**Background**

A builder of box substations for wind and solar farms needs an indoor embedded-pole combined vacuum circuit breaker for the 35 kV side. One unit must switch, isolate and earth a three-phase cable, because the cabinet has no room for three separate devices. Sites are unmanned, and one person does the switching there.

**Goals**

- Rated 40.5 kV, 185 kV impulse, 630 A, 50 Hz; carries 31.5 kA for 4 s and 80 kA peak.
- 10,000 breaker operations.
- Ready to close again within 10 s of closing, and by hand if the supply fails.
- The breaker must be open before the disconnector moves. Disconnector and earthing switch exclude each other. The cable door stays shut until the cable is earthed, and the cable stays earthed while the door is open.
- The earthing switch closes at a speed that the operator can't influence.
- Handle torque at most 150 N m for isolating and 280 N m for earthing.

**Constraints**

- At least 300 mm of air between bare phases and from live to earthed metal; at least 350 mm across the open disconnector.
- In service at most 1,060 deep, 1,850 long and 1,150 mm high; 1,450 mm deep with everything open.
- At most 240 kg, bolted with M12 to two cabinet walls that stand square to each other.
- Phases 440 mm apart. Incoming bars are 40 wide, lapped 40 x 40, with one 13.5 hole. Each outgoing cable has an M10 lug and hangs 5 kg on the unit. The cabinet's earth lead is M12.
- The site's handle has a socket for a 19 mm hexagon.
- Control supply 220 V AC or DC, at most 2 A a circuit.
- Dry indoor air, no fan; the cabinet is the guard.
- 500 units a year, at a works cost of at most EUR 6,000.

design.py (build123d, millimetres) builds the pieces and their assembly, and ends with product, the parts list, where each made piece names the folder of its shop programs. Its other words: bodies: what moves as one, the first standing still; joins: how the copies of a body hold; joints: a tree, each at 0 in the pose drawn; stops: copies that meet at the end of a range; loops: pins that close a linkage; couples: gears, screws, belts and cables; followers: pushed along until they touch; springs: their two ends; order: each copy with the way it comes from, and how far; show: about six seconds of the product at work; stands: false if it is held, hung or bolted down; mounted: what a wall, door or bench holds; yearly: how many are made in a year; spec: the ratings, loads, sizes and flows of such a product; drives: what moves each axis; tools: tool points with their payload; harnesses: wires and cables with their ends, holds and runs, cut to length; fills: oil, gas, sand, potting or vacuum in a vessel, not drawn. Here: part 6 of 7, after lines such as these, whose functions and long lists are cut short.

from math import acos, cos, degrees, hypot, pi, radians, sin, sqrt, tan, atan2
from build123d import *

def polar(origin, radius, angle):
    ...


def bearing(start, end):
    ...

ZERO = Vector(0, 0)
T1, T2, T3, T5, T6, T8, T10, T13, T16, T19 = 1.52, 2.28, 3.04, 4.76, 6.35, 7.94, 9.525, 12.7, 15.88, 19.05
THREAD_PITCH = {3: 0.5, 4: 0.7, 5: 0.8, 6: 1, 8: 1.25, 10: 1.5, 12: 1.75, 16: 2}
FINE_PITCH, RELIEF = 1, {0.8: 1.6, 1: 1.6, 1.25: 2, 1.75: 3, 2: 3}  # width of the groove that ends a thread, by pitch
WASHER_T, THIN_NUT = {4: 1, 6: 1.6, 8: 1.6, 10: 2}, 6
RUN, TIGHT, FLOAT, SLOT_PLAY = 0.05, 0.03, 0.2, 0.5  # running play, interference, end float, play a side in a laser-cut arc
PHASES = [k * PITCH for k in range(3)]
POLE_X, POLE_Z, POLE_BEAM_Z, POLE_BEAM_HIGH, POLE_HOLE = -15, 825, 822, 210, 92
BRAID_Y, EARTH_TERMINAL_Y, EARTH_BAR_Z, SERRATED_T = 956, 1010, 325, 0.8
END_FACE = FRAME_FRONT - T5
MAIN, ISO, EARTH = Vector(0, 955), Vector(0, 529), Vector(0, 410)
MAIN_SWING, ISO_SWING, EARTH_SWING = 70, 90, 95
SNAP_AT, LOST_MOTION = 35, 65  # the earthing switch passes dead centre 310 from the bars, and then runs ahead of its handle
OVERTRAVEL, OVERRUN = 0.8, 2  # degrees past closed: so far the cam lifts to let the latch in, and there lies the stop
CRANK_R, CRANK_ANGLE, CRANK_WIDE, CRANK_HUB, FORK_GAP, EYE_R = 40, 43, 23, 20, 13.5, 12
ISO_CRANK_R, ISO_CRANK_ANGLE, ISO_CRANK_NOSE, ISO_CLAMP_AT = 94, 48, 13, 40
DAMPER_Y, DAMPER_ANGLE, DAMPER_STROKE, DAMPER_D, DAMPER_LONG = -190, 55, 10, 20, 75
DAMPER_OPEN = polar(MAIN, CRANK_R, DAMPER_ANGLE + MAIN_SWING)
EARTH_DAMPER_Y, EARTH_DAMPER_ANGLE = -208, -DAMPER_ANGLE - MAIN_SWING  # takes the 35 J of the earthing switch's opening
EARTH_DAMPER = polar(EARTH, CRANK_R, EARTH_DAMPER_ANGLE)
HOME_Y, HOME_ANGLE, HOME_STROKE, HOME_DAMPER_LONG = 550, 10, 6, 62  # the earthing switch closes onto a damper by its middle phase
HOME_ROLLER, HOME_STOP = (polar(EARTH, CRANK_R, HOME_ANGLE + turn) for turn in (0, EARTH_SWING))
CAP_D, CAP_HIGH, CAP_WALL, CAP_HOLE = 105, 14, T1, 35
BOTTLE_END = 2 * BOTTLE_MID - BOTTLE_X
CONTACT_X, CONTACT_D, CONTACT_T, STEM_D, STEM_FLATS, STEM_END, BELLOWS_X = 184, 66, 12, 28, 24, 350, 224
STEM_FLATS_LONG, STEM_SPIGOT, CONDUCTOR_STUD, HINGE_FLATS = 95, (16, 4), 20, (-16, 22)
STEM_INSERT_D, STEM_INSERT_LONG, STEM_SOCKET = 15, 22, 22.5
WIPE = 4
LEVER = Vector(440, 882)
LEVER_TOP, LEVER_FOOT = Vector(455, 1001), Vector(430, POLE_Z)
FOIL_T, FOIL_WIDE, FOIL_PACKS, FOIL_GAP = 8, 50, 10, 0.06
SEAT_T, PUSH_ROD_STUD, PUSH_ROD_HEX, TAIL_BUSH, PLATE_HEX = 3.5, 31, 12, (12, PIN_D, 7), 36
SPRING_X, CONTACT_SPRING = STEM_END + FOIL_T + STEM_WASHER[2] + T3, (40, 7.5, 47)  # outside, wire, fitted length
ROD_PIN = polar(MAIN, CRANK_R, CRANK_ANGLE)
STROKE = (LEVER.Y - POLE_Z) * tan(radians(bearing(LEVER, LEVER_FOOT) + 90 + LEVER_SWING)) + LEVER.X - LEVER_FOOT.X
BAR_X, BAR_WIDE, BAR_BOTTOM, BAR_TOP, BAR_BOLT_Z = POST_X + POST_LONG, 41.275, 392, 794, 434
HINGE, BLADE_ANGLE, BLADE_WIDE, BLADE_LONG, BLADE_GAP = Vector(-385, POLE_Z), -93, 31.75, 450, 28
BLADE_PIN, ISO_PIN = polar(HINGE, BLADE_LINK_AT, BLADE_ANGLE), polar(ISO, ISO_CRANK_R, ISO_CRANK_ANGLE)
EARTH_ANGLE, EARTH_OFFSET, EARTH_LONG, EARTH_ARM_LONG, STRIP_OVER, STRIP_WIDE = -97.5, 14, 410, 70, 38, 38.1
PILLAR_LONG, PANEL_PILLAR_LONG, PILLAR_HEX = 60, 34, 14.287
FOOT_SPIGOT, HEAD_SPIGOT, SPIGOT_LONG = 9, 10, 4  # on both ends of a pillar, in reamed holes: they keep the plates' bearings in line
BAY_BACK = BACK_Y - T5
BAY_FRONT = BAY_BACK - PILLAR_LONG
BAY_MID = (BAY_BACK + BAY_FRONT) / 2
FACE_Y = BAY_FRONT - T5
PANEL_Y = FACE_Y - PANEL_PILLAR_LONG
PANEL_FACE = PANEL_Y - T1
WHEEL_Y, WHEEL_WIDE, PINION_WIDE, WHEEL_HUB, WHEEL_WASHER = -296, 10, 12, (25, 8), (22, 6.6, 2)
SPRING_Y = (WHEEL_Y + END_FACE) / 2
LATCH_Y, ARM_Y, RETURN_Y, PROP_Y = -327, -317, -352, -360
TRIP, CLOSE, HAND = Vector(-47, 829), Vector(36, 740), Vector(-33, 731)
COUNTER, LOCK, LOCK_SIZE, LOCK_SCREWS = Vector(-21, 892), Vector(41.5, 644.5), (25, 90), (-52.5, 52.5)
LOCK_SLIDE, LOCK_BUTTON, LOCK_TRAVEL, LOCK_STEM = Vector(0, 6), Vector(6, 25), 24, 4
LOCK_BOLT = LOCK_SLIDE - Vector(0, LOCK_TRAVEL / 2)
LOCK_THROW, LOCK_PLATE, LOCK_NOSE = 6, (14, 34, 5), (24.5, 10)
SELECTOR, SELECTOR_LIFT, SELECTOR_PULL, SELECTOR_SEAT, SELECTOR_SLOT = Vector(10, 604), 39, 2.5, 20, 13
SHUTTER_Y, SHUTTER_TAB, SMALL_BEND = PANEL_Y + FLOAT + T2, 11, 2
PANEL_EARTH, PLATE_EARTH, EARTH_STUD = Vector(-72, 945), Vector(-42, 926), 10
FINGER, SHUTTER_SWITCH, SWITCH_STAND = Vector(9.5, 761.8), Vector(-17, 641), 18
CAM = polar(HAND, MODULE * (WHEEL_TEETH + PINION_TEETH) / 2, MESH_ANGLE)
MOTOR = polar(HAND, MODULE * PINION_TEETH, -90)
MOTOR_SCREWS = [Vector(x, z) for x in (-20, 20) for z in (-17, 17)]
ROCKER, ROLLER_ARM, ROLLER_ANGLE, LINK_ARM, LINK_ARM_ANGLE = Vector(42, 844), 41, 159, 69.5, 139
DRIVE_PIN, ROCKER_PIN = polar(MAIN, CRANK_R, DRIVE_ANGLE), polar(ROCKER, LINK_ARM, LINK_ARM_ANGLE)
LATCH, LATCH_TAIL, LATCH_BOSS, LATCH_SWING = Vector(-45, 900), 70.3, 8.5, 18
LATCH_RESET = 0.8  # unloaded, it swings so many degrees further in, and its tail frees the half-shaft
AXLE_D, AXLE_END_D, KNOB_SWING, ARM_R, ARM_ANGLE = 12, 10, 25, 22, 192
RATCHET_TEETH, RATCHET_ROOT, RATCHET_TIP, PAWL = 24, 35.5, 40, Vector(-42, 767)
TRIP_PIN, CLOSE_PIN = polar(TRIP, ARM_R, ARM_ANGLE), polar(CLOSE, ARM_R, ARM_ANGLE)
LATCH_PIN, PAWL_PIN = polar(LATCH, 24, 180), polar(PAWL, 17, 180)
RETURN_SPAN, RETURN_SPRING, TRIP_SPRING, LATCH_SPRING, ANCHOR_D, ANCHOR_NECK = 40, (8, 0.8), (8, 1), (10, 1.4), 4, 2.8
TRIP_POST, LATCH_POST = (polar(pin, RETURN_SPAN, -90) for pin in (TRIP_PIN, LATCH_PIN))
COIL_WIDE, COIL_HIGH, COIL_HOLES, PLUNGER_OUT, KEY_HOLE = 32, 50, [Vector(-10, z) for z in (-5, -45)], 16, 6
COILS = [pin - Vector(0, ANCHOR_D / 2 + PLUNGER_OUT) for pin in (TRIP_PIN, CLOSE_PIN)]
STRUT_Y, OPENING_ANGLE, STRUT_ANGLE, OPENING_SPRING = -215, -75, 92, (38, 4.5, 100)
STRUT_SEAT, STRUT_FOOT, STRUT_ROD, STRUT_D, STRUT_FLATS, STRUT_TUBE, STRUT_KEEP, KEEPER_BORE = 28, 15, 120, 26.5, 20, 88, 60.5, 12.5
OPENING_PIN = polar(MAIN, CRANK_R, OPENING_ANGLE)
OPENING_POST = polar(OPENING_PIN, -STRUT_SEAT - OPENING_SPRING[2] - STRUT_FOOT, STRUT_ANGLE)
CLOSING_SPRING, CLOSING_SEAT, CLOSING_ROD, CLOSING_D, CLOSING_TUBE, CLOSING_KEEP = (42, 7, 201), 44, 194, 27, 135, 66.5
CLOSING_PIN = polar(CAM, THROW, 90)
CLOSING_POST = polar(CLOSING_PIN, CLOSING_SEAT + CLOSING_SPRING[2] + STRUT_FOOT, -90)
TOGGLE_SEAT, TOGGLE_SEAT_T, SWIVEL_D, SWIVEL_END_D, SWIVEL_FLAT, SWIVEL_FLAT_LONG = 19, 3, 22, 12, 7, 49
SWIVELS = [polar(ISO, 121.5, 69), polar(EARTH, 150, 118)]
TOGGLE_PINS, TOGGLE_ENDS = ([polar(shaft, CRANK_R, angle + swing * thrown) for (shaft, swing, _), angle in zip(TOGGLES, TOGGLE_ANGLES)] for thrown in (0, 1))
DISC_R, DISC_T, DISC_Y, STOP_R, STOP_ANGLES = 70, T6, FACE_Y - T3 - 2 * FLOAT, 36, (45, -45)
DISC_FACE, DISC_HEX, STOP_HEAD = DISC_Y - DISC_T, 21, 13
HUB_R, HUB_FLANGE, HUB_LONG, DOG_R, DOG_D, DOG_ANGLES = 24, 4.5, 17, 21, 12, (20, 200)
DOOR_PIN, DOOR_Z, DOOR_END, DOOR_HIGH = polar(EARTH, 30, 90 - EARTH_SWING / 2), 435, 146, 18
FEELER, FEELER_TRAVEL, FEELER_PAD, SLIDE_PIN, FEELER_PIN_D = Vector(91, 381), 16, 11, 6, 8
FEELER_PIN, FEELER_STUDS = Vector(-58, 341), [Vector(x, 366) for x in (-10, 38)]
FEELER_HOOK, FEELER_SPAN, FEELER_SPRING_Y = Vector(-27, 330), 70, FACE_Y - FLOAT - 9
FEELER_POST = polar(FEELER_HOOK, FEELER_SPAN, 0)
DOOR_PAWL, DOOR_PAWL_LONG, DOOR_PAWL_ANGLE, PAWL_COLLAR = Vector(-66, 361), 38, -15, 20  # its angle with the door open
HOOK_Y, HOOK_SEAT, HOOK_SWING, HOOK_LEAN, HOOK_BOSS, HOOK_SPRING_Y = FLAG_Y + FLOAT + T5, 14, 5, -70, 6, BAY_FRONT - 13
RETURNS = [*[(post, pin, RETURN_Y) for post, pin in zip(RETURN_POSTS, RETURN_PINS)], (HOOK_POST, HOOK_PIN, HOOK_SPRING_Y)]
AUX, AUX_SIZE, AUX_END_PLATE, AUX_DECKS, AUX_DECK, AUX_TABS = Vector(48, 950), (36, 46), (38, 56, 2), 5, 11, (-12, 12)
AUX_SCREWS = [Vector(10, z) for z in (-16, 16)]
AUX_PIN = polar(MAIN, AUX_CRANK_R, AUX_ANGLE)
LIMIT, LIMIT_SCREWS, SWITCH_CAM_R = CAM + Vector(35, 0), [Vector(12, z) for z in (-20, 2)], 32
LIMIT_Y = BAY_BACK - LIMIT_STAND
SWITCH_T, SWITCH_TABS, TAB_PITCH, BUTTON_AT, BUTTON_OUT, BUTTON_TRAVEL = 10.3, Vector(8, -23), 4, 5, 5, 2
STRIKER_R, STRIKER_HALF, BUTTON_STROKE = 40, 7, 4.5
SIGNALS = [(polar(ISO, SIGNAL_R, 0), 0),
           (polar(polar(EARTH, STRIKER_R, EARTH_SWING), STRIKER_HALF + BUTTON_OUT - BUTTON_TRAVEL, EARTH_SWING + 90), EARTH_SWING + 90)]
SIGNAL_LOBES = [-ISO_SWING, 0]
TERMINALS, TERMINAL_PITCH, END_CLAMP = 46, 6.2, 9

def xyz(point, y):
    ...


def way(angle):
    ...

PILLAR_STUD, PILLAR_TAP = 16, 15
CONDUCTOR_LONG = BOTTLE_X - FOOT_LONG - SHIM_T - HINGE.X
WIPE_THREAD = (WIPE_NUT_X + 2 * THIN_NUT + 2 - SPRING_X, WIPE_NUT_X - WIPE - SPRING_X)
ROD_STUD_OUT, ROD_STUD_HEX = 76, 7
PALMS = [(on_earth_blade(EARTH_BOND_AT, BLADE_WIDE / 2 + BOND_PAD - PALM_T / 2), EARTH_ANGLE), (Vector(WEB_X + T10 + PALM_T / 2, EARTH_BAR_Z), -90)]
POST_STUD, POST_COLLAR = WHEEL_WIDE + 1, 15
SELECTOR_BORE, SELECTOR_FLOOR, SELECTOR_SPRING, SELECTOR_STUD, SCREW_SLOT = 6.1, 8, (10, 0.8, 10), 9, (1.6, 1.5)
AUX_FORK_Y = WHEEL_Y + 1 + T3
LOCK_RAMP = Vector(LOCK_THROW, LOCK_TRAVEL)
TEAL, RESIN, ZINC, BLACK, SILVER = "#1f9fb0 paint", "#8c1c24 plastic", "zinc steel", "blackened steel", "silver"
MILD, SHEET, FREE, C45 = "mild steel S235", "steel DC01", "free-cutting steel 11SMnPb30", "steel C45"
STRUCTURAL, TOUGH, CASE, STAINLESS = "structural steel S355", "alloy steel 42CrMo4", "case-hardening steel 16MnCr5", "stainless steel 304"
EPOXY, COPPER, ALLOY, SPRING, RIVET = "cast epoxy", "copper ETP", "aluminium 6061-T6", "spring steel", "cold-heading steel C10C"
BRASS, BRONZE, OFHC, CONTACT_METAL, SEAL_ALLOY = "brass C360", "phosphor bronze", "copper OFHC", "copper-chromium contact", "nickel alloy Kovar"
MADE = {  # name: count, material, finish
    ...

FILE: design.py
    "Link sleeve": (6, FREE, ZINC), "Door bolt pin": (2, MILD, ZINC), "Feeler pin": (3, STRUCTURAL, ZINC), "Trip spring": (1, SPRING, BLACK),
    "Closing guide": (1, FREE, ZINC), "Closing seat": (1, FREE, ZINC), "Closing rod": (1, C45, ZINC),
    "Locking arm": (1, STRUCTURAL, ZINC), "Closing block": (1, STRUCTURAL, ZINC), "Safe flag": (2, SHEET, "green paint"),
    "Bracket housing": (3, MILD, BLACK), "Timing shim": (3, COPPER, SILVER), "Stem insert": (3, STAINLESS, "nickel"),
    "Earth bar": (1, COPPER, SILVER), "Earth link": (1, COPPER, SILVER), "Earthing toggle rod": (1, C45, ZINC), "Signal striker": (1, C45, ZINC),
    "Handle hub": (1, TOUGH, "yellow zinc steel"), "Handle dog": (2, STRUCTURAL, ZINC), "Door pawl": (1, STRUCTURAL, ZINC), "Door pawl stud": (1, STRUCTURAL, ZINC),
    "Plate housing": (3, MILD, BLACK), "Charging bush": (2, BRONZE, "bronze"),
}

GEAR_MOTOR = "DC worm gear motor with freewheel, 220 V 70 W, 15 N m at 15 rpm"
SOLENOID = "push solenoid 220 V AC/DC 368 W short duty, with built-in rectifier, 70 N over 10 mm"
DAMPER = "hydraulic shock absorber M20x1.5, 10 mm stroke, 40 J"
HOME_DAMPER = "adjustable hydraulic shock absorber M20x1.5, 6 mm stroke, 30 J"
AUX_SWITCH = "rotary auxiliary switch 5 NO 5 NC, 60 degrees, 220 V 10 A"
LIMIT_SWITCH = "double-break micro switch with blow-out magnets and overtravel plunger, 1 NO 1 NC, 250 V DC 5 A"
PANEL_LOCK = "electromagnetic panel lock 220 V 3 W"

# Screws from M6 up are of class 8.8. What has no lock nut, counter nut or lock washer is set with medium thread locker.
# Pins, latches and needles are greased; so are the blades' contacts, with contact grease.
BOUGHT = {  # name: count, what is ordered, and for units finish, material and grams
    "Shaft bush": (13, "wrapped plain bearing bush, PTFE lined, 25x28x20", "bronze", BRONZE, 20),
    "Cam bearing": (2, "drawn cup needle bearing HK1812", "steel", "steel", 13), "Roller bearing": (1, "drawn cup needle bearing HK1012", "steel", "steel", 5),
    "Damper washer": (6, "large washer ISO 7093 21x60", ZINC, "steel", 78), "Switch spacer": (2, "nylon spacer 7x3.2x2", "white plastic", "PA6", 0.1),
    "Panel earth stud": (1, "weld stud ISO 13918 PT M4x10", "copper", "steel", 1), "Panel earth lock washer": (2, "serrated lock washer DIN 6798 A4.3", ZINC, SPRING, 0.2),
    "Panel earth nut": (1, "ISO10511 M4"), "Panel earth screw": (1, "ISO7045 M4x8"), "Rail nut": (3, "ISO10511 M4"), "Door bolt nut": (1, "ISO7040 M6"),
    "Long pillar nut": (4, "ISO7040 M8"), "Drive pillar nut": (8, "ISO7040 M8"), "Panel pillar nut": (2, "ISO4035 M8"), "Stop nut": (2, "ISO7040 M8"),
    **{name: (6, "conical spring washer DIN 6796 8", ZINC, SPRING, 3) for name in ("Foil clamp washer", "Earthing blade washer")},
    **{name: (count, f"all-metal lock nut ISO 7042 M{size}", ZINC, "steel", grams)
       for name, count, size, grams in (("Hinge nut", 3, 10, 11), ("Blade nut", 6, 8, 6), ("Earthing nut", 9, 8, 6))},
    **{name: (count, "conical spring washer DIN 6796 12", ZINC, SPRING, 12) for name, count in (("Foil washer", 3), ("Earth lead washer", 4))},
    "Shaft circlip": (6, "circlip DIN 471 25x1.2", BLACK, SPRING, 2), "Wheel washer": (1, "extra large washer ISO 7094 6.6x22", ZINC, "steel", 5),
    "Wheel bolt": (1, "ISO4017 M6x12"), "Keeper washer": (2, "ISO7089 M6"), "Keeper screw": (2, "ISO4762 M6x12"), "Coil screw": (4, "ISO4762 M4x40"),
    "Disc circlip": (1, "circlip DIN 6799 19", BLACK, SPRING, 6), "Shutter clip": (2, "DIN6799 6"), "Pinion clip": (2, "DIN6799 7"),
    "Hub clip": (1, "DIN6799 8"), "Door pawl clip": (1, "DIN6799 8"), "Housing circlip": (3, "circlip DIN 471 36x1.75", BLACK, SPRING, 5),
    **{name: (count, "square retaining clip for a pin of 10", BLACK, SPRING, 2)
       for name, count in (("Trunnion clip", 12), ("Crank clip", 26), ("Blade clip", 6), ("Strut clip", 1))},
    "Lever clip": (6, "square retaining clip for a pin of 14", BLACK, SPRING, 4), "Closing clip": (2, "square retaining clip for a pin of 12", BLACK, SPRING, 2),
    "Foil link": (3, "laminated copper foil connector 50x8, silvered ends, 31.5 kA for 4 s", SILVER, "copper", 490),
    "Damper": (2, DAMPER, BLACK, "steel", 130), "Damper rod": (2, DAMPER, "chrome", "steel", 12), "Damper nut": (6, "lock nut M20x1.5", BLACK, "steel", 9),
    "Closing damper": (1, HOME_DAMPER, BLACK, "steel", 110), "Closing damper rod": (1, HOME_DAMPER, "chrome", "steel", 12),
    "Earth braid": (1, "flat copper braid 400 mm2, silvered palms 50x10, 250 between holes, 31.5 kA for 4 s", "copper", "copper", 1150),
    "Gear motor": (1, GEAR_MOTOR, "dark grey paint", "steel", 1250), "Motor shaft": (1, GEAR_MOTOR, "steel", "steel", 48),
    "Solenoid": (2, SOLENOID, "dark grey paint", "steel", 330), "Solenoid plunger": (2, SOLENOID, "steel", "steel", 10),
    "Auxiliary switch": (1, AUX_SWITCH, "white plastic", "PBT-GF30", 170), "Auxiliary spindle": (1, AUX_SWITCH, ZINC, "steel", 9),
    "Limit switch": (4, LIMIT_SWITCH, "black plastic", "PBT-GF30", 7), "Limit switch button": (4, LIMIT_SWITCH, "red plastic", "PBT-GF30", 0.2),
    "Panel lock": (1, PANEL_LOCK, "stainless steel", "zinc", 190), "Lock bolt": (1, PANEL_LOCK, ZINC, "steel", 20),
    "Lock slide": (1, PANEL_LOCK, "black plastic", "PA6", 1), "Lock button": (1, PANEL_LOCK, "red plastic", "PA6", 0.3),
    "Counter": (1, "impulse counter 220 V AC/DC 1 W, five digits", "black plastic", "ABS", 35),
    "Relay": (1, "anti-pumping relay 220 V AC/DC 2 W, flange mount", "dark grey plastic", "PC", 55),
    "Receptacle": (20, "insulated push-on receptacle 4.8", "#c8323c plastic", "PA6", 1),
    "DIN rail": (1, "DIN rail 35x7.5, 304 long", ZINC, "steel", 100),
    "Terminal block": (TERMINALS, "feed-through terminal block 6.2 mm, 800 V 32 A", "#dfe1ea plastic", "PA6", 9),
    "End clamp": (2, "end clamp for DIN rail 35", "#dfe1ea plastic", "PA6", 9), "Tie mount": (8, "screw-on cable tie mount", "black plastic", "PA6", 2),
    "Edging": (1, "grommet strip for sheet of 2.3, 150 long", "black rubber", "rubber EPDM", 2),
    "Arm pin": (3, "grooved pin DIN 1469 4x45", "steel", "steel", 4), "Pawl pin": (1, "grooved pin DIN 1469 4x25", "steel", "steel", 2),
    "Anchor pin": (4, "grooved pin DIN 1469 4x30", "steel", "steel", 3), "Feeler hook pin": (1, "grooved pin DIN 1469 4x12", "steel", "steel", 1),
    **{name: (1, "grooved pin DIN 1469 4x16", "steel", "steel", 1.5) for name in ("Feeler anchor pin", "Block anchor pin")},
    "Block pin": (1, "grooved pin DIN 1469 4x20", "steel", "steel", 2),
    "Stand spacer": (2, "nylon spacer 7x3.2x18", "white plastic", "PA6", 0.7), "Stand screw": (2, "ISO7045 M3x35"),
    "Board spacer": (4, "nylon spacer 7x3.2x8", "white plastic", "PA6", 0.3), "Flag washer": (3, "large washer ISO 7093 4.3x12", ZINC, "steel", 1),
    "Earth lock washer": (2, "serrated lock washer DIN 6798 A8.4", ZINC, SPRING, 0.7), "Earth lead bolt": (4, "ISO4017 M12x45"), "Earth lead nut": (3, "ISO4032 M12"),
    "Protective earth lock washer": (2, "serrated lock washer DIN 6798 A5.3", ZINC, SPRING, 0.3),
    **{name: (count, f"grooved pin ISO 8740 {size}", "steel", "steel", grams) for name, count, size, grams in (
        ("Fork crank pin", 10, "8x40", 16), ("Hub pin", 6, "8x40", 16), ("Auxiliary crank pin", 1, "6x40", 9), ("Auxiliary pin", 1, "6x18", 4),
        ("Knob pin", 2, "3x14", 1), ("Signal cam pin", 2, "6x40", 9), ("Buffer pin", 1, "6x22", 5), ("Keeper pin", 2, "3x18", 1), ("Locking arm pin", 1, "3x18", 1),
        ("Flag pin", 1, "4x8", 0.8))},
    "Buffer": (1, "polyurethane buffer sleeve 12x6x8, 90 Shore A", "#d9a441 rubber", "rubber PU", 0.8),
    **{name: (count, "conical spring washer DIN 6796 10", ZINC, SPRING, 6)
       for name, count in (("Pole washer", 12), ("Post washer", 12), ("Terminal washer", 12), ("Cable washer", 3), ("Strip washer", 3))},
    "Tail bush": (3, "wrapped plain bearing bush 10x12x7", "bronze", BRONZE, 2), "Eye bush": (1, "wrapped plain bearing bush 12x14x12", "bronze", BRONZE, 4),
    "Getter": (3, "zirconium getter ring on stainless strip, 52x42", "stainless steel", STAINLESS, 3),
    "Frame earthing bolt": (1, "ISO4017 M12x30"), "Frame earthing nut": (1, "ISO4032 M12"),
    "Beam bonding bolt": (2, "ISO4017 M5x8"), "Pole screw": (12, "ISO4762 M10x20"), "Head screw": (12, "ISO4762 M10x20"),
    "Cheek screw": (12, "ISO4762 M8x16"), "End block screw": (24, "ISO7045 M6x12"), "Bar block screw": (12, "ISO10642 M5x12"),
    "Foil clamp screw": (6, "ISO4762 M8x55"), "Wipe nut": (6, "ISO4035 M12"), "Rod nut": (6, "ISO4035 M12"), "Post screw": (6, "ISO4762 M10x20"),
    "Inlet screw": (6, "ISO4762 M10x25"), "Terminal screw": (6, "ISO4762 M10x25"), "Incoming terminal screw": (6, "ISO4762 M10x30"),
    "Cable screw": (3, "ISO4762 M10x35"), "Cable nut": (3, "ISO4032 M10"),
    "Hinge bolt": (3, "ISO4017 M10x75"), "Hinge washer": (3, "ISO7089 M10"),
    "Blade spacer bolt": (3, "ISO4017 M8x55"), "Blade grip bolt": (3, "ISO4017 M8x70"), "Grip washer": (6, "ISO7089 M8"),
    "Crank clamp bolt": (3, "ISO4017 M8x40"), "Crank clamp nut": (3, "ISO7040 M8"), "Arm bonding bolt": (2, "ISO4017 M8x12"),
    "Earthing blade screw": (6, "ISO10642 M8x65"), "Earthing spacer bolt": (6, "ISO4017 M8x65"), "Earthing grip bolt": (3, "ISO4017 M8x85"),
    "Earthing blade nut": (6, "ISO4032 M8"), "Strip bolt": (3, "ISO4017 M10x30"), "Pillar screw": (10, "ISO4762 M8x16"), "Unit screw": (6, "ISO4762 M4x10"),
    "Flag screw": (3, "ISO7045 M4x8"), "Stop screw": (2, "ISO4762 M8x16"), "Door bolt screw": (1, "ISO4762 M6x16"), "Bolt guide screw": (2, "ISO7045 M5x8"),
    "Panel washer": (4, "ISO7089 M6"), "Panel screw": (4, "ISO4762 M6x12"), "Lock screw": (2, "ISO7045 M4x6"), "Selector nut": (1, "ISO7040 M5"),
    "Limit switch screw": (6, "ISO7045 M3x16"), "Ear screw": (4, "ISO7045 M3x6"), "Board screw": (4, "ISO7045 M3x16"),
    "Terminal bracket screw": (3, "ISO7045 M5x10"), "Rail screw": (3, "ISO7045 M4x10"), "Tie mount screw": (6, "ISO7045 M5x8"),
    "Protective earth bolt": (2, "ISO4017 M5x12"), "Protective earth nut": (2, "ISO4032 M5"), "Shaft flag screw": (8, "ISO7045 M4x6"),
    "Beam earthing bolt": (1, "ISO4017 M8x25"), "Beam earthing washer": (1, "ISO7089 M8"), "Beam earthing nut": (1, "ISO4032 M8"),
}

PIECES = {name: {"folder": name.lower().replace(" ", "_"), "material": material, "finish": finish} for name, (_, material, finish) in MADE.items()}
PIECES |= {name: dict(zip(("bought", "finish", "material", "grams"), row[1:])) for name, row in BOUGHT.items()}
PIECES["Trip knob"]["folder"] = PIECES["Close knob"]["folder"] = "knob"
PIECES["Roller stud"]["set"] = True
for name in ("Shaft circlip", "Housing circlip", "Closing clip", "Shutter clip", "Pinion clip", "Hub clip", "Door pawl clip",
             "Trunnion clip", "Crank clip", "Blade clip", "Lever clip", "Strut clip"):
    PIECES[name]["flexible"] = True
for piece in PIECES.values():
    if piece.get("bought", "").startswith(("ISO4762", "ISO10642")):
        piece["finish"] = ZINC


def thread(male, size, start, end, at=ZERO, pitch=None):
    return {"male": male, "d": size, "pitch": pitch or THREAD_PITCH[size], "from": [at.X, at.Y, start], "to": [at.X, at.Y, end]}


def stud_thread(size, tip, shoulder, pitch=None):
    relief = RELIEF[pitch or THREAD_PITCH[size]]
    return thread(True, size, tip, shoulder + (relief if tip > shoulder else -relief), pitch=pitch)


THREADS = {
    **{name: [stud_thread(8, -PILLAR_STUD, -SPIGOT_LONG), thread(False, 8, length + SPIGOT_LONG, length - PILLAR_TAP)]
       for name, length in (("Drive pillar", PILLAR_LONG), ("Long pillar", END_FACE - BAY_FRONT))},
    "Panel pillar": [stud_thread(8, -PILLAR_STUD, 0), thread(False, 6, PANEL_PILLAR_LONG, PANEL_PILLAR_LONG - PILLAR_TAP)],
    "Spring post": [stud_thread(12, -POST_STUD, 0, FINE_PITCH)],
    "Charging wheel": [thread(False, 12, 0, WHEEL_WIDE, CLOSING_PIN - CAM, FINE_PITCH)],
    "Panel earth stud": [thread(True, 4, 0, EARTH_STUD)],
    "Pole conductor": [stud_thread(16, CONDUCTOR_LONG + CONDUCTOR_STUD, CONDUCTOR_LONG)],
    "Fixed stem": [thread(False, 16, 0, CONDUCTOR_STUD + 4)],
    "Stem insert": [thread(False, 12, STEM_INSERT_LONG, 0)],
    "Earth bar": [thread(False, 12, T10, 0)],
    "Push rod": [stud_thread(12, -PUSH_ROD_STUD, 0), thread(True, 12, *WIPE_THREAD)],
    "Rod stud": [thread(True, 12, ROD_STUD_OUT, ROD_STUD_HEX + 8)],
    "Selector stem": [stud_thread(5, -SELECTOR_STUD, 0)],
    **{name: [thread(True, DAMPER_D, 0, -length, pitch=1.5)] for name, length in (("Damper", DAMPER_LONG), ("Closing damper", HOME_DAMPER_LONG))},
    **{name: [thread(False, size, 0, size)] for name, size in (("Hinge nut", 10), ("Blade nut", 8), ("Earthing nut", 8))},
    "Damper nut": [thread(False, DAMPER_D, 0, THIN_NUT, pitch=1.5)],
    "Gear motor": [thread(False, 4, 0, 8, p) for p in MOTOR_SCREWS],
    "Auxiliary switch": [thread(False, 4, 0, 8, p) for p in AUX_SCREWS],
    "Auxiliary spindle": [thread(False, 4, FLOAT, FLOAT + 8)],
    "Panel lock": [thread(False, 4, 0, -4, Vector(0, z)) for z in LOCK_SCREWS],
}
for name, threads in THREADS.items():
    PIECES[name]["threads"] = threads


def every(*names):
    return [f"{name}-{n + 1}" for name in names for n in range((MADE | BOUGHT)[name][0])]


def some(name, *numbers):
    return [f"{name}-{n}" for n in numbers]


def share(phase, *names):
    """The copies that belong to one phase."""
    return [copy for name in names for copy in every(name)[phase * len(every(name)) // 3:(phase + 1) * len(every(name)) // 3]]


def nth(name, place):
    """The same copy in each of the three phases."""
    return [share(phase, name)[place] for phase in range(3)]


def clipped(*pins):
    """Crank pins, each followed by its front and its rear clip."""
    return [copy for n in pins for copy in (f"Crank pin-{n}", *some("Crank clip", 2 * n - 1, 2 * n))]


def joined(pieces, host, how):
    return [[piece, host, how] for piece in pieces]


# ======== Bodies, joins and joints
RIGHT, LEFT, FRONT, REAR, UP, DOWN = [1, 0, 0], [-1, 0, 0], [0, -1, 0], [0, 1, 0], [0, 0, 1], [0, 0, -1]
ANTICLOCKWISE, CLOCKWISE = FRONT, REAR


def hinge(body, point, y, on="frame", axis=ANTICLOCKWISE, **more):
    return {"name": body, "type": "hinge", "on": on, "moves": body, "at": xyz(point, y), "axis": axis, **more}


def slide(body, point, y, axis, on="frame", **more):
    return {"name": body, "type": "slide", "on": on, "moves": body, "at": xyz(point, y), "axis": axis, **more}


def spring(copy, first, start, second, end, y):
    return {"copy": copy, "from": [first, xyz(start, y)], "to": [second, xyz(end, y)]}


def pulling(copy, post, body, pin, y, sizes, neck):
    over, angle = neck / 2 + sizes[1], bearing(post, pin)
    return spring(copy, "frame", polar(post, -over, angle), body, polar(pin, over, angle), y)


def stops(joint, ends, *between):
    return [{"joint": joint, "at": end, "between": list(between)} for end in ends]


BODIES = {  # the six rollers turn on their pins, but are listed with them
    "frame": ["Frame channel-1"],
    "breaker": ["Main shaft-1", *some("Shaft circlip", 1, 2), *every("Fork crank")[:5], *every("Fork crank pin")[:5], "Roller-1",
                "Fork crank-8", "Fork crank pin-8", "Auxiliary crank-1", "Auxiliary crank pin-1", "Auxiliary pin-1", *clipped(1, 3, 5, 7, 8, 11)],
    "strut": ["Strut guide-1", "Opening spring-1"],
    "strut rod": ["Strut rod-1", "Strut seat-1", "Keeper washer-1", "Keeper screw-1"],
    "closing strut": ["Closing guide-1", "Closing spring-1"],
    "closing rod": ["Closing rod-1", "Eye bush-1", "Closing seat-1", "Keeper washer-2", "Keeper screw-2"],
    "disconnector": ["Disconnector shaft-1", *some("Shaft circlip", 3, 4), "Fork crank-6", "Fork crank pin-6", "Disconnector disc-1", "Disc circlip-1",
                     *every("Disconnector crank", "Crank clamp bolt", "Crank clamp nut"), *nth("Hub pin", 0), *clipped(2, 4, 6, 9),
                     "Signal cam-1", "Signal cam pin-1", "Shaft flag-1", "Safe flag-1", *some("Shaft flag screw", 1, 2, 5, 6)],
    "earthing switch": ["Earthing shaft-1", *some("Shaft circlip", 5, 6), *some("Fork crank", 7, 9, 10), *some("Fork crank pin", 7, 9, 10), *clipped(10, 12, 13), *some("Roller", 2, 3),
                        "Earthing disc-1", "Door bolt pin-2", *nth("Hub pin", 1), *nth("Blade spring", 2), *nth("Grip washer", 1),
                        "Earth link-1", *some("Earth lead washer", 3, 4), *some("Earth lead bolt", 3, 4), "Earth lead nut-3",
                        "Signal striker-1", "Signal cam pin-2", "Shaft flag-2", "Safe flag-2", *some("Shaft flag screw", 3, 4, 7, 8),
                        *every("Handle dog", "Hub clip", "Earthing arm", "Bonded arm", "Earth lock washer", "Arm bonding bolt", "Earthing blade", "Earthing blade screw",
                               "Earthing blade washer", "Earthing blade nut", "Earthing spacer", "Earthing spacer bolt",
                               "Earthing grip bolt", "Earthing stop tube", "Earthing nut", "Shorting strip", "Strip washer", "Strip bolt")],
    "handle hub": ["Handle hub-1"],
    "cam": [*every("Cam shaft", "Closing cam", "Cam spacer", "Switch cam", "Ratchet wheel", "Charging wheel", "Wheel washer", "Wheel bolt", "Charge flag"),
            "Spring post-1", "Closing clip-1", "Roller stud-2", "Catch roller-1", "Flag washer-1", "Flag screw-1"],
    "charging shaft": ["Charging shaft-1", "Hand pinion-1", "Pinion clip-1"],
    "motor": ["Motor shaft-1", "Pinion-1", "Pinion clip-2"],
    "rocker": [*every("Rocker shaft", "Rocker cheek", "Rocker spacer", "Rocker pin", "Roller pin", "Roller bearing", "Cam roller", "Position flag", "Flag pin"), "Flag washer-2", "Flag screw-2"],
    "drive link": ["Drive link-1"],
    "latch": ["Trip latch-1", "Latch axle-1", "Roller stud-1", "Latch roller-1", "Arm pin-3"],
    "pawl": ["Holding pawl-1", "Latch axle-2", "Pawl pin-1"],
    "trip": ["Trip shaft-1", "Release arm-1", "Arm pin-1", "Trip knob-1", "Knob pin-1"],
    "close": ["Close shaft-1", "Release arm-2", "Arm pin-2", "Closing prop-1", "Locking arm-1", "Locking arm pin-1", "Close knob-1", "Knob pin-2"],
    "closing block": ["Closing block-1", "Block pin-1"],
    "trip plunger": ["Solenoid plunger-1"],
    "close plunger": ["Solenoid plunger-2"],
    "damper": ["Damper rod-1"],
    "earthing damper": ["Damper rod-2"],
    "closing damper": ["Closing damper rod-1"],
    "auxiliary switch": ["Auxiliary spindle-1", "Auxiliary fork-1", "Flag washer-3", "Flag screw-3"],
    "limit switch": ["Limit switch button-1"],
    "shutter switch": ["Limit switch button-2"],
    "isolated switch": ["Limit switch button-3"],
    "earthed switch": ["Limit switch button-4"],
    "door bolt": ["Door bolt-1", "Door bolt screw-1", "Door bolt nut-1"],
    "door feeler": ["Door feeler-1", "Feeler pin-1", "Feeler hook pin-1"],
    "door pawl": ["Door pawl-1"],
    "selector": ["Shutter-1", "Shaft lock-1", "Selector stem-1", "Selector nut-1", "Selector spring-1"],
    "selector knob": ["Selector knob-1"],
    "lock slide": ["Lock slide-1"],
    "lock bolt": ["Lock bolt-1"],
    "lock button": ["Lock button-1"],
}

HOUSING_HOSTS = [*3 * ["Front end plate-1"], *2 * ["Frame rib-1"], *2 * ["Rear end plate-1"]]
PRESSED_HOSTS = [*every("Bearing bracket"), "Drive back plate-1", *2 * ["Interlock plate-1"]]
EARTH_ARMS = every("Earthing arm", "Bonded arm")
JOINS = [
    # MAG fillet welds
    *joined(every("Pole beam", "Frame rib", "Front end plate", "Rear end plate", "Bearing bracket", "Inlet pad"), "Frame channel-1", "weld"),
    *joined(every("Spring anchor", "Strut post"), "Front end plate-1", "weld"), ["Rear bracket-1", "Rear end plate-1", "weld"],
    *joined(every("Front end plate", "Rear end plate", "Bearing bracket"), "Pole beam-1", "weld"),
    *joined(every("Front end plate", "Rear end plate", "Frame rib"), "Post beam-1", "weld"),
    *[[housing, host, "weld"] for housing, host in zip(every("Bearing housing"), HOUSING_HOSTS)],
    # TIG welds, made before case hardening; the panel's studs are stud welded
    ["Trip latch-1", "Latch axle-1", "weld"], ["Holding pawl-1", "Latch axle-2", "weld"], ["Release arm-1", "Trip shaft-1", "weld"],
    *joined(["Release arm-2", "Closing prop-1"], "Close shaft-1", "weld"), *joined(every("Shutter stud", "Panel earth stud"), "Panel-1", "weld"),
    # Plug welds, made before coating
    *joined(["Door bolt pin-2", *every("Handle dog")], "Earthing disc-1", "weld"), ["Feeler pin-1", "Door feeler-1", "weld"], ["Shaft lock-1", "Shutter-1", "weld"],
    *joined(["Door bolt pin-1", "Door pawl stud-1", *some("Feeler pin", 2, 3)], "Interlock plate-1", "weld"),
    # Bought bushes, the roller's bearing and grooved pins bring their own interference, and are drawn at the size of their seats
    *[[a, b, "press"] for a, b in zip(every("Shaft bush", "Fork crank pin", "Auxiliary crank pin", "Signal cam pin"),
                                      every("Bearing housing", "Bracket housing", "Plate housing", "Fork crank", "Auxiliary crank", "Signal cam", "Signal striker"))],
    *[[housing, host, "press"] for housing, host in zip(every("Bracket housing", "Plate housing"), PRESSED_HOSTS)],
    *[[clip, housing, "snap"] for clip, housing in zip(every("Housing circlip"), every("Bracket housing"))],
    ["Pinion clip-1", "Charging shaft-1", "snap"], ["Pinion clip-2", "Motor shaft-1", "snap"], ["Strut clip-1", "Strut post-1", "snap"],
    *joined(["Plate bush-1", "Charging bush-1", "Needle housing-1", "Buffer pin-1"], "Drive back plate-1", "press"), ["Buffer-1", "Buffer pin-1", "glue"],
    *[[needles, seat, "press"] for needles, seat in zip(every("Cam bearing", "Roller bearing"), every("Needle housing", "Cam roller"))],
    *joined(["Plate bush-2", "Charging bush-2", "Needle housing-2", *every("Anchor pin", "Block anchor pin")], "Drive front plate-1", "press"),
    *[join for cheek in every("Rocker cheek") for join in joined(every("Rocker shaft", "Rocker pin", "Roller pin"), cheek, "press")],
    *[[pin, rod, "press"] for pin, rod in zip(every("Keeper pin", "Eye bush", "Block pin", "Flag pin"), every("Toggle rod", "Earthing toggle rod", "Closing rod", "Closing block", "Position flag"))],
    *joined(["Locking arm-1", "Close shaft-1"], "Locking arm pin-1", "press"), ["Edging-1", "Terminal bracket-1", "snap"],
    *[[clip, every("Crank pin")[n // 2], "snap"] for n, clip in enumerate(every("Crank clip"))],
    ["Roller stud-1", "Trip latch-1", "stake"], ["Roller stud-2", "Ratchet wheel-1", "stake"], ["Arm pin-3", "Trip latch-1", "press"], ["Pawl pin-1", "Holding pawl-1", "press"],
    ["Arm pin-1", "Release arm-1", "press"], ["Arm pin-2", "Release arm-2", "press"], ["Auxiliary pin-1", "Auxiliary crank-1", "press"],
    *joined(["Trip knob-1", "Trip shaft-1"], "Knob pin-1", "press"), *joined(["Close knob-1", "Close shaft-1"], "Knob pin-2", "press"),
    ["Feeler hook pin-1", "Door feeler-1", "press"], ["Feeler anchor pin-1", "Interlock plate-1", "press"],
    *joined(some("Shaft circlip", 1, 2), "Main shaft-1", "snap"), ["Closing clip-1", "Spring post-1", "snap"], ["Closing clip-2", "Spring anchor-1", "snap"],
    *joined([*some("Shaft circlip", 3, 4), "Disc circlip-1"], "Disconnector shaft-1", "snap"),
    *joined([*some("Shaft circlip", 5, 6), "Hub clip-1"], "Earthing shaft-1", "snap"), ["Door pawl clip-1", "Door pawl stud-1", "snap"],
    *[[clip, stud, "snap"] for clip, stud in zip(every("Shutter clip"), every("Shutter stud"))],
    *joined(every("End clamp"), "DIN rail-1", "clamp"), *joined(every("Receptacle"), "Auxiliary switch-1", "press"),
]

SIGNAL_SWITCHES = ("isolated switch", "earthed switch")
TRIPPED = {"trip": KNOB_SWING}
OPENED = {**TRIPPED, "breaker": MAIN_SWING}
UNLOCKED = {**OPENED, "lock slide": LOCK_TRAVEL, "selector knob": SELECTOR_PULL}
UNCOVERED = {**UNLOCKED, "selector": SELECTOR_LIFT}
ISOLATED = {**UNCOVERED, "disconnector": ISO_SWING}

JOINTS = [
    hinge("trip", TRIP, BAY_MID, axis=CLOCKWISE, range=[0, KNOB_SWING]),
    hinge("close", CLOSE, BAY_MID, axis=CLOCKWISE, range=[0, KNOB_SWING], after=OPENED),
    hinge("breaker", MAIN, 0, range=[-OVERRUN, MAIN_SWING], after=TRIPPED),
    hinge("cam", CAM, BAY_MID, axis=CLOCKWISE, after={"close": KNOB_SWING, "breaker": -OVERTRAVEL}),
    hinge("disconnector", ISO, 0, range=[0, ISO_SWING], after=UNCOVERED),
    hinge("earthing switch", EARTH, 0, range=[0, EARTH_SWING], after=ISOLATED, holds_by=["Earthing blade-1", "Outgoing bar-1"]),
    hinge("handle hub", EARTH, DISC_FACE - HUB_LONG / 2, "earthing switch", range=[-LOST_MOTION, 0], holds_by="hand"),
    slide("selector", SELECTOR, SHUTTER_Y, UP, range=[0, SELECTOR_LIFT], after=UNLOCKED, holds_by=["Selector knob-1", "Panel-1"]),
    slide("selector knob", SELECTOR, PANEL_FACE, FRONT, "selector", range=[0, SELECTOR_PULL]),
    slide("lock slide", LOCK, PANEL_FACE, DOWN, range=[0, LOCK_TRAVEL]),
    slide("lock bolt", LOCK + LOCK_BOLT, PANEL_Y + LOCK_PLATE[2] / 2, RIGHT),
    slide("door feeler", FEELER_STUDS[0], FACE_Y - T3 / 2, RIGHT, range=[0, FEELER_TRAVEL], after={**ISOLATED, "earthing switch": EARTH_SWING}),
    slide("lock button", LOCK, PANEL_FACE, REAR, range=[0, 1.5]),
    hinge("charging shaft", HAND, BAY_MID),
    hinge("motor", MOTOR, BAY_BACK),
    hinge("rocker", ROCKER, BAY_MID),
    hinge("drive link", DRIVE_PIN, BAY_MID, "breaker"),
    hinge("strut", OPENING_POST, STRUT_Y),
    slide("strut rod", polar(OPENING_POST, STRUT_TUBE, STRUT_ANGLE), STRUT_Y, way(STRUT_ANGLE), "strut"),
    hinge("closing strut", CLOSING_POST, SPRING_Y),
    slide("closing rod", polar(CLOSING_POST, CLOSING_TUBE, 90), SPRING_Y, UP, "closing strut"),
    hinge("closing block", ROCKER, HOOK_Y - T5 / 2, range=[0, HOOK_SWING + 1]),
    hinge("latch", LATCH, BAY_MID, axis=CLOCKWISE, range=[-LATCH_RESET, LATCH_SWING]),
    hinge("pawl", PAWL, BAY_MID, range=[-2, 12]),
    hinge("auxiliary switch", AUX, BAY_BACK),
    slide("door bolt", Vector(0, DOOR_Z), FACE_Y - T3 / 2, LEFT),
    hinge("door pawl", DOOR_PAWL, DISC_Y - DISC_T / 2),
    slide("damper", DAMPER_OPEN, DAMPER_Y, LEFT, range=[0, DAMPER_STROKE]),
    slide("earthing damper", EARTH_DAMPER, EARTH_DAMPER_Y, RIGHT, range=[0, DAMPER_STROKE]),
    slide("closing damper", HOME_STOP, HOME_Y, LEFT, range=[0, HOME_STROKE]),
    slide("limit switch", LIMIT, LIMIT_Y - BUTTON_AT, LEFT, range=[0, BUTTON_TRAVEL]),
    slide("shutter switch", SHUTTER_SWITCH, FACE_Y - SWITCH_STAND - BUTTON_AT, UP, range=[0, BUTTON_TRAVEL]),
    *[slide(name, switch, END_FACE - BUTTON_AT, way(angle), range=[0, BUTTON_STROKE]) for name, (switch, angle) in zip(SIGNAL_SWITCHES, SIGNALS)],
    *[slide(name, coil, BAY_BACK - COIL_WIDE / 2, UP, range=[0, 10]) for name, coil in zip(("trip plunger", "close plunger"), COILS)],
]
LOOPS = [
    {"between": ["drive link", "rocker"], "at": xyz(ROCKER_PIN, BAY_MID), "axis": REAR},
    {"between": ["strut rod", "breaker"], "at": xyz(OPENING_PIN, STRUT_Y), "axis": REAR},
    {"between": ["closing rod", "cam"], "at": xyz(CLOSING_PIN, SPRING_Y), "axis": REAR},
    {"between": ["auxiliary switch", "breaker"], "type": "slot", "at": xyz(AUX_PIN, AUX_FORK_Y - T3 / 2), "axis": REAR, "along": way(bearing(AUX, AUX_PIN))},
    {"between": ["door bolt", "earthing switch"], "type": "slot", "at": xyz(DOOR_PIN, FACE_Y - 2), "axis": REAR, "along": UP},
    {"between": ["door pawl", "door feeler"], "type": "slot", "at": xyz(FEELER_PIN, DISC_Y - 2), "axis": REAR, "along": way(bearing(DOOR_PAWL, FEELER_PIN))},
    {"between": ["lock bolt", "lock slide"], "type": "slot", "at": xyz(LOCK + LOCK_SLIDE, PANEL_Y + 2), "axis": REAR, "along": way(bearing(ZERO, LOCK_RAMP))},
]
FOLLOWERS = [
    {"joint": "latch", "between": ["Latch roller-1", "Rocker cheek-2"], "toward": -1},
    {"joint": "pawl", "between": ["Holding pawl-1", "Ratchet wheel-1"], "toward": -1},
    {"joint": "damper", "between": ["Damper rod-1", "Roller-1"], "toward": -1},
    {"joint": "earthing damper", "between": ["Damper rod-2", "Roller-2"], "toward": 1},
    {"joint": "closing damper", "between": ["Closing damper rod-1", "Roller-3"], "toward": -1},
    {"joint": "closing block", "between": ["Closing block-1", "Flag pin-1", "Locking arm-1"], "toward": -1},
    {"joint": "limit switch", "between": ["Limit switch button-1", "Switch cam-1"], "toward": 1},
    {"joint": "shutter switch", "between": ["Limit switch button-2", "Shutter-1"], "toward": 1},
    {"joint": "isolated switch", "between": ["Limit switch button-3", "Signal cam-1"], "toward": -1},
    {"joint": "earthed switch", "between": ["Limit switch button-4", "Signal striker-1"], "toward": -1},
    {"joint": "trip plunger", "between": ["Solenoid plunger-1", "Arm pin-1"], "toward": 1},
    {"joint": "close plunger", "between": ["Solenoid plunger-2", "Arm pin-2"], "toward": 1},
]
SPRINGS = [
    spring("Closing spring-1", "closing strut", polar(CLOSING_POST, STRUT_FOOT, 90), "closing rod", polar(CLOSING_PIN, CLOSING_SEAT, -90), SPRING_Y),
    spring("Opening spring-1", "strut", polar(OPENING_POST, STRUT_FOOT, STRUT_ANGLE), "strut rod", polar(OPENING_PIN, -STRUT_SEAT, STRUT_ANGLE), STRUT_Y),
    *[pulling(copy, post, body, pin, y, RETURN_SPRING, ANCHOR_NECK)
      for copy, body, (post, pin, y) in zip(every("Return spring"), ("close", "pawl", "closing block"), RETURNS)],
    pulling("Trip spring-1", TRIP_POST, "trip", TRIP_PIN, RETURN_Y, TRIP_SPRING, ANCHOR_NECK),
    pulling("Latch spring-1", LATCH_POST, "latch", LATCH_PIN, RETURN_Y, LATCH_SPRING, ANCHOR_NECK),
    pulling("Feeler spring-1", FEELER_POST, "door feeler", FEELER_HOOK, FEELER_SPRING_Y, RETURN_SPRING, ANCHOR_NECK),
    {"copy": "Selector spring-1", "from": ["selector knob", xyz(SELECTOR, SHUTTER_Y - T2 - SELECTOR_FLOOR)],
     "to": ["selector", xyz(SELECTOR, SHUTTER_Y - T2 - SELECTOR_FLOOR - SELECTOR_SPRING[2])]},
    spring("Earth braid-1", "frame", PALMS[1][0], "earthing switch", PALMS[0][0], BRAID_Y),
]
STOPS = [
    *stops("trip", (0, KNOB_SWING), "Arm pin-1", "Drive back plate-1"), *stops("close", (0, KNOB_SWING), "Arm pin-2", "Drive back plate-1"),
    *stops("latch", [-LATCH_RESET], "Trip latch-1", "Buffer-1"), *stops("closing block", [0], "Closing block-1", "Locking arm-1"),
    *stops("breaker", [-OVERRUN], "Rocker cheek-1", "Drive pillar-5"), *stops("breaker", [MAIN_SWING], "Fork crank-4", "Damper-1"),
    *stops("disconnector", [0], "Disconnector blade-1", "Incoming terminal-1"), *stops("disconnector", [ISO_SWING], "Disconnector disc-1", "Stop screw-1"),
    *stops("earthing switch", [0], "Fork crank-9", "Damper-2"), *stops("earthing switch", [EARTH_SWING], "Fork crank-10", "Closing damper-1"),
    *stops("handle hub", (-LOST_MOTION, 0), "Handle hub-1", "Handle dog-1"),
    *stops("selector", (0, SELECTOR_LIFT), "Shutter-1", "Shutter stud-1"), *stops("door feeler", (0, FEELER_TRAVEL), "Door feeler-1", "Feeler pin-2"),
    *stops("selector knob", [0], "Selector knob-1", "Shutter-1"), *stops("selector knob", [SELECTOR_PULL], "Selector knob-1", "Selector stem-1"),
]

OVER_CENTRE_SPRINGS = every("Toggle spring", "Earthing spring")
OVER_CENTRE_SEATS = every("Toggle seat", "Earthing seat")
OVER_CENTRE_RODS = every("Toggle rod", "Earthing toggle rod")
for n, (shaft, pin, swivel) in enumerate(zip(("disconnector", "earthing switch"), TOGGLE_PINS, SWIVELS), 1):
    angle = bearing(pin, swivel)
    BODIES |= {f"swivel {n}": [f"Toggle swivel-{n}", OVER_CENTRE_SEATS[2 * n - 1]], f"toggle rod {n}": [OVER_CENTRE_RODS[n - 1], f"Keeper pin-{n}", OVER_CENTRE_SEATS[2 * n - 2], OVER_CENTRE_SPRINGS[n - 1]]}
    JOINTS += [hinge(f"swivel {n}", swivel, BAY_MID), slide(f"toggle rod {n}", swivel, BAY_MID, way(angle), f"swivel {n}")]
    LOOPS.append({"between": [f"toggle rod {n}", shaft], "at": xyz(pin, BAY_MID), "axis": REAR})
    SPRINGS.append(spring(OVER_CENTRE_SPRINGS[n - 1], f"toggle rod {n}", polar(pin, TOGGLE_SEAT, angle),
                          f"swivel {n}", polar(swivel, -SWIVEL_FLAT - TOGGLE_SEAT_T, angle), BAY_MID))

for k, (letter, y) in enumerate(zip("ABC", PHASES)):
    n = k + 1
    rod, lever, blocks, driver, stem, link, blade = (f"{name} {letter}" for name in ("rod", "lever", "blocks", "driver", "stem", "link", "blade"))
    trunnions, clips, caps, ceramics, inserts, shields = (share(k, name) for name in ("Trunnion", "Trunnion clip", "End cap", "Ceramic", "Post insert", "Vapour shield"))
    contacts = share(k, "Contact", "Moving contact")
    BODIES |= {
        rod: [*share(k, "Drive rod", "Rod eye", "Rod stud", "Rod nut"), trunnions[1], *clips[2:]],
        lever: share(k, "Pole lever"),
        blocks: share(k, "Sliding block"),
        driver: [trunnions[0], *clips[:2], f"Spring seat-{n}"],
        stem: [*share(k, "Moving stem", "Stem insert", "Bellows shield", "Foil washer", "Spring plate", "Push rod", "Wipe nut", "Contact spring"), contacts[1]],
        link: share(k, "Disconnector link", "Link eye", "Link rod"),
        blade: [*share(k, "Disconnector blade", "Hinge bolt", "Hinge washer", "Hinge nut", "Blade spacer", "Blade spacer bolt", "Blade grip bolt", "Blade nut",
                       "Blade stop tube", "Blade pin", "Blade clip", "Link sleeve"), *share(k, "Blade spring")[:2], share(k, "Grip washer")[0]],
    }
    JOINS += [
        *joined([contacts[0], caps[0]], f"Fixed stem-{n}", "braze"), *joined([contacts[1], *share(k, "Bellows shield", "Stem insert")], f"Moving stem-{n}", "braze"),
        *[[ring, ceramic, "braze"] for ring, ceramic in zip(caps + shields, 2 * ceramics)], [*shields, "braze"],
        *[[shield, cap, "braze"] for shield, cap in zip(share(k, "End shield"), caps)], [f"Getter-{n}", caps[0], "braze"],
        [f"Bellows-{n}", caps[1], "braze"],  # its other end is brazed to its shield on the moving stem
        [f"Tail bush-{n}", f"Head end block-{n}", "press"],
        *[[f"Cushion sleeve-{n}", core, "overmould"] for core in (*caps, *ceramics, *shields)],
        *[[f"Pole body-{n}", core, "overmould"] for core in (*caps, *share(k, "Insert", "Pole conductor", "Timing shim", "Fixed stem", "Cushion sleeve"))],
        *[[f"Outgoing post-{n}", core, "overmould"] for core in inserts[:4]], *[[f"Incoming post-{n}", core, "overmould"] for core in inserts[4:]],
        *[[f"Drive rod-{n}", core, "overmould"] for core in share(k, "Rod eye", "Rod stud")],
        *[[f"Disconnector link-{n}", core, "overmould"] for core in share(k, "Link eye", "Link rod")],
        *[[pin, hub, "press"] for pin, hub in zip(share(k, "Hub pin"), (f"Disconnector crank-{n}", EARTH_ARMS[k]))],
        *[[clip, (trunnions + share(k, "Lever pin", "Blade pin"))[i // 2], "snap"] for i, clip in enumerate(share(k, "Trunnion clip", "Lever clip", "Blade clip"))],
    ]
    JOINTS += [hinge(rod, ROD_PIN, y, "breaker"), hinge(lever, LEVER, y), slide(blocks, LEVER_FOOT, y, way(bearing(LEVER, LEVER_FOOT)), lever), slide(driver, LEVER_FOOT, y, RIGHT),
               slide(stem, Vector(BOTTLE_END, POLE_Z), y, RIGHT, range=[0, round(STROKE - WIPE)]), hinge(link, ISO_PIN, y, "disconnector"), hinge(blade, HINGE, y)]
    LOOPS += [{"between": [rod, lever], "at": xyz(LEVER_TOP, y), "axis": REAR}, {"between": [link, blade], "at": xyz(BLADE_PIN, y), "axis": REAR},
              {"between": [blocks, driver], "at": xyz(LEVER_FOOT, y), "axis": REAR}]
    FOLLOWERS.append({"joint": stem, "between": [share(k, "Wipe nut")[0], trunnions[0]], "toward": -1})
    SPRINGS += [spring(f"Contact spring-{n}", stem, Vector(SPRING_X, POLE_Z), driver, Vector(SPRING_X + CONTACT_SPRING[2], POLE_Z), y),
                spring(f"Bellows-{n}", stem, Vector(BELLOWS_X, POLE_Z), "frame", Vector(BOTTLE_END - CAP_WALL, POLE_Z), y),
                spring(f"Foil link-{n}", "frame", Vector(BAR_X - FOIL_T / 2, BAR_TOP), stem, Vector(STEM_END + FOIL_T / 2, POLE_Z + 16), y)]


# ======== Order of assembly
def put(pieces, side, travel=40):
    return {"put": [pieces] if isinstance(pieces, str) else pieces, "from": side, "travel": travel}


def driven_in(pins, angle):
    """Cross pins that are brought in beside their cranks."""
    return [{"put": [pin], "path": [xyz(polar(ZERO, 42, angle), 0), [0, -120, 0], [200, 0, 100]]} for pin in pins]


def poured(piece):
    """Cast round its inserts."""
    return {"put": [piece], "in_place": "poured"}


def in_turn(pieces, side, travel=40):
    return [put(piece, side, travel) for piece in pieces]


def from_both_sides(pieces, travel=30):
    return [put(pieces[::2], FRONT, travel), put(pieces[1::2], REAR, travel)]


def pin_and_clips(number):
    pin, *clips = clipped(number)
    return [put(pin, FRONT), *from_both_sides(clips, 10)]


def group(name, first, *steps):
    return {"group": name, "steps": [{"put": [first] if isinstance(first, str) else first}, *steps]}


def frame_steps():
    sides = 5 * [REAR] + 5 * [FRONT]
    return [
        {"put": ["Frame channel-1"]}, put(["Pole beam-1", "Frame rib-1"], RIGHT, 80), put(["Post beam-1", *every("Bearing bracket")], RIGHT, 80),
        put("Front end plate-1", FRONT), put(["Rear end plate-1", "Strut post-1"], REAR), put("Spring anchor-1", REAR, 50), put(every("Inlet pad"), LEFT),
        put("Rear bracket-1", REAR), *[put(housing, side, 25) for housing, side in zip(every("Bearing housing", "Bracket housing"), sides)],
        put(every("Housing circlip"), REAR, 15), *[put(bush, side, 25) for bush, side in zip(every("Shaft bush"), sides)],
        put("Frame earthing bolt-1", LEFT), put(every("Frame earthing nut", "Beam bonding bolt"), RIGHT),
        *in_turn(every("Earth bar", "Earth braid"), RIGHT, 160), put(some("Earth lead bolt", 1, 2), LEFT, 50),
        *in_turn([some("Earth lead washer", 1, 2), some("Earth lead nut", 1, 2)], RIGHT),
        {"put": ["Beam earthing bolt-1"], "path": [[-50, 0, 0], [0, 0, -80], [150, 0, 0]]}, *in_turn(["Beam earthing washer-1", "Beam earthing nut-1"], RIGHT),
        *[put([f"Damper-{n}", f"Damper rod-{n}"], LEFT, 70) for n in (1, 2)], put(every("Closing damper", "Closing damper rod"), LEFT, 70),
        *in_turn(["Damper washer-1", "Damper nut-1"], RIGHT, 60), *[{"put": [copy], "path": [[38, 0, 0], [0, 60, 0], [60, 0, 0]]} for copy in ("Damper washer-3", "Damper nut-3")],
        *[{"put": [copy], "path": [[60, 0, 0], [0, 0, -60], [120, 0, 0]]} for copy in ("Damper washer-5", "Damper nut-5")],
        *in_turn([some("Damper washer", 2, 4, 6), some("Damper nut", 2, 4, 6)], LEFT, 50),
    ]


def insulator_steps(k):
    n = k + 1
    caps, screens, ceramics, inserts, washers = (share(k, name) for name in ("End cap", "End shield", "Ceramic", "Post insert", "Post washer"))
    return [
        group(f"interrupter {n}", f"Fixed stem-{n}",
              *in_turn([caps[0], screens[0], *share(k, "Getter", "Contact"), ceramics[0], *share(k, "Vapour shield"), ceramics[1],
                        *share(k, "Moving contact", "Moving stem", "Stem insert", "Bellows shield", "Bellows"), screens[1], caps[1]], RIGHT, 160)),
        group(f"pole {n}", f"@interrupter {n}", *in_turn(share(k, "Timing shim", "Pole conductor"), LEFT), poured(f"Cushion sleeve-{n}"), put(share(k, "Insert"), RIGHT, 10),
              poured(f"Pole body-{n}"), put(f"Stem guide-{n}", RIGHT, 110)),
        put(f"@pole {n}", RIGHT, 420), *in_turn([share(k, "Pole washer"), share(k, "Pole screw")], LEFT, 100),
        group(f"outgoing post {n}", inserts[:4], poured(f"Outgoing post-{n}")), put(f"@outgoing post {n}", RIGHT),
        *in_turn([washers[:2], share(k, "Post screw")], LEFT),
        group(f"incoming post {n}", inserts[4:], poured(f"Incoming post-{n}")), put(f"@incoming post {n}", LEFT),
        *in_turn([washers[2:], share(k, "Inlet screw")], RIGHT),
        put(f"Incoming terminal-{n}", LEFT), put(share(k, "Terminal washer")[2:], LEFT), put(share(k, "Incoming terminal screw"), LEFT),
    ]


def shaft_steps():
    return [
        group("strut", "Strut rod-1", put("Fork crank-8", way(OPENING_ANGLE + 180)), *pin_and_clips(11),
              *in_turn(["Strut seat-1", "Opening spring-1", "Strut guide-1", "Keeper washer-1", "Keeper screw-1"], way(STRUT_ANGLE + 180), 110)),
        put("@strut", REAR, 60), put("Strut clip-1", REAR, 20),
        group("damper crank", "Fork crank-4", put("Roller-1", UP), *pin_and_clips(7)),
        put("@damper crank", RIGHT, 80), put(every("Fork crank")[:3], RIGHT, 80), put("Main shaft-1", FRONT, 1250),
        *driven_in(every("Fork crank pin")[:3], CRANK_ANGLE + 90), put("Fork crank pin-4", way(DAMPER_ANGLE - 90), 45),
        put("Fork crank pin-8", way(OPENING_ANGLE + 90), 45),
        put(every("Disconnector crank"), UP, 70), put("Disconnector shaft-1", FRONT, 1350),
        *driven_in(nth("Hub pin", 0), ISO_CRANK_ANGLE + 90),
        *in_turn(every("Crank clamp bolt"), way(ISO_CRANK_ANGLE + 90), 45),
        {"put": every("Crank clamp nut"), "path": [xyz(polar(ZERO, 15, ISO_CRANK_ANGLE - 90), 0), [0, -120, 0], [-15, 0, 0], [0, 0, 60], [200, 0, 100]]},
        group("earthing damper crank", "Fork crank-9", put("Roller-2", DOWN), *pin_and_clips(12)),
        group("closing damper crank", "Fork crank-10", put("Roller-3", RIGHT), *pin_and_clips(13)),
        *in_turn(["@earthing damper crank", "@closing damper crank", EARTH_ARMS], RIGHT, 100), put("Earthing shaft-1", FRONT, 1350),
        put("Fork crank pin-9", way(EARTH_DAMPER_ANGLE + 90), 45), put("Fork crank pin-10", way(HOME_ANGLE - 90), 45),
        *in_turn([nth("Hub pin", 1), every("Earth lock washer"), every("Arm bonding bolt")], way(EARTH_ANGLE + 90), 45),
        put(every("Shaft circlip"), UP, 30),
        put(every("Signal cam", "Signal striker"), FRONT, 170), *[put(pin, way(lobe + 90), 42) for pin, lobe in zip(every("Signal cam pin"), SIGNAL_LOBES)],
        *in_turn([*[[f"Limit switch-{n}", f"Limit switch button-{n}"] for n in (3, 4)], every("Limit switch screw")[2:]], FRONT),
    ]
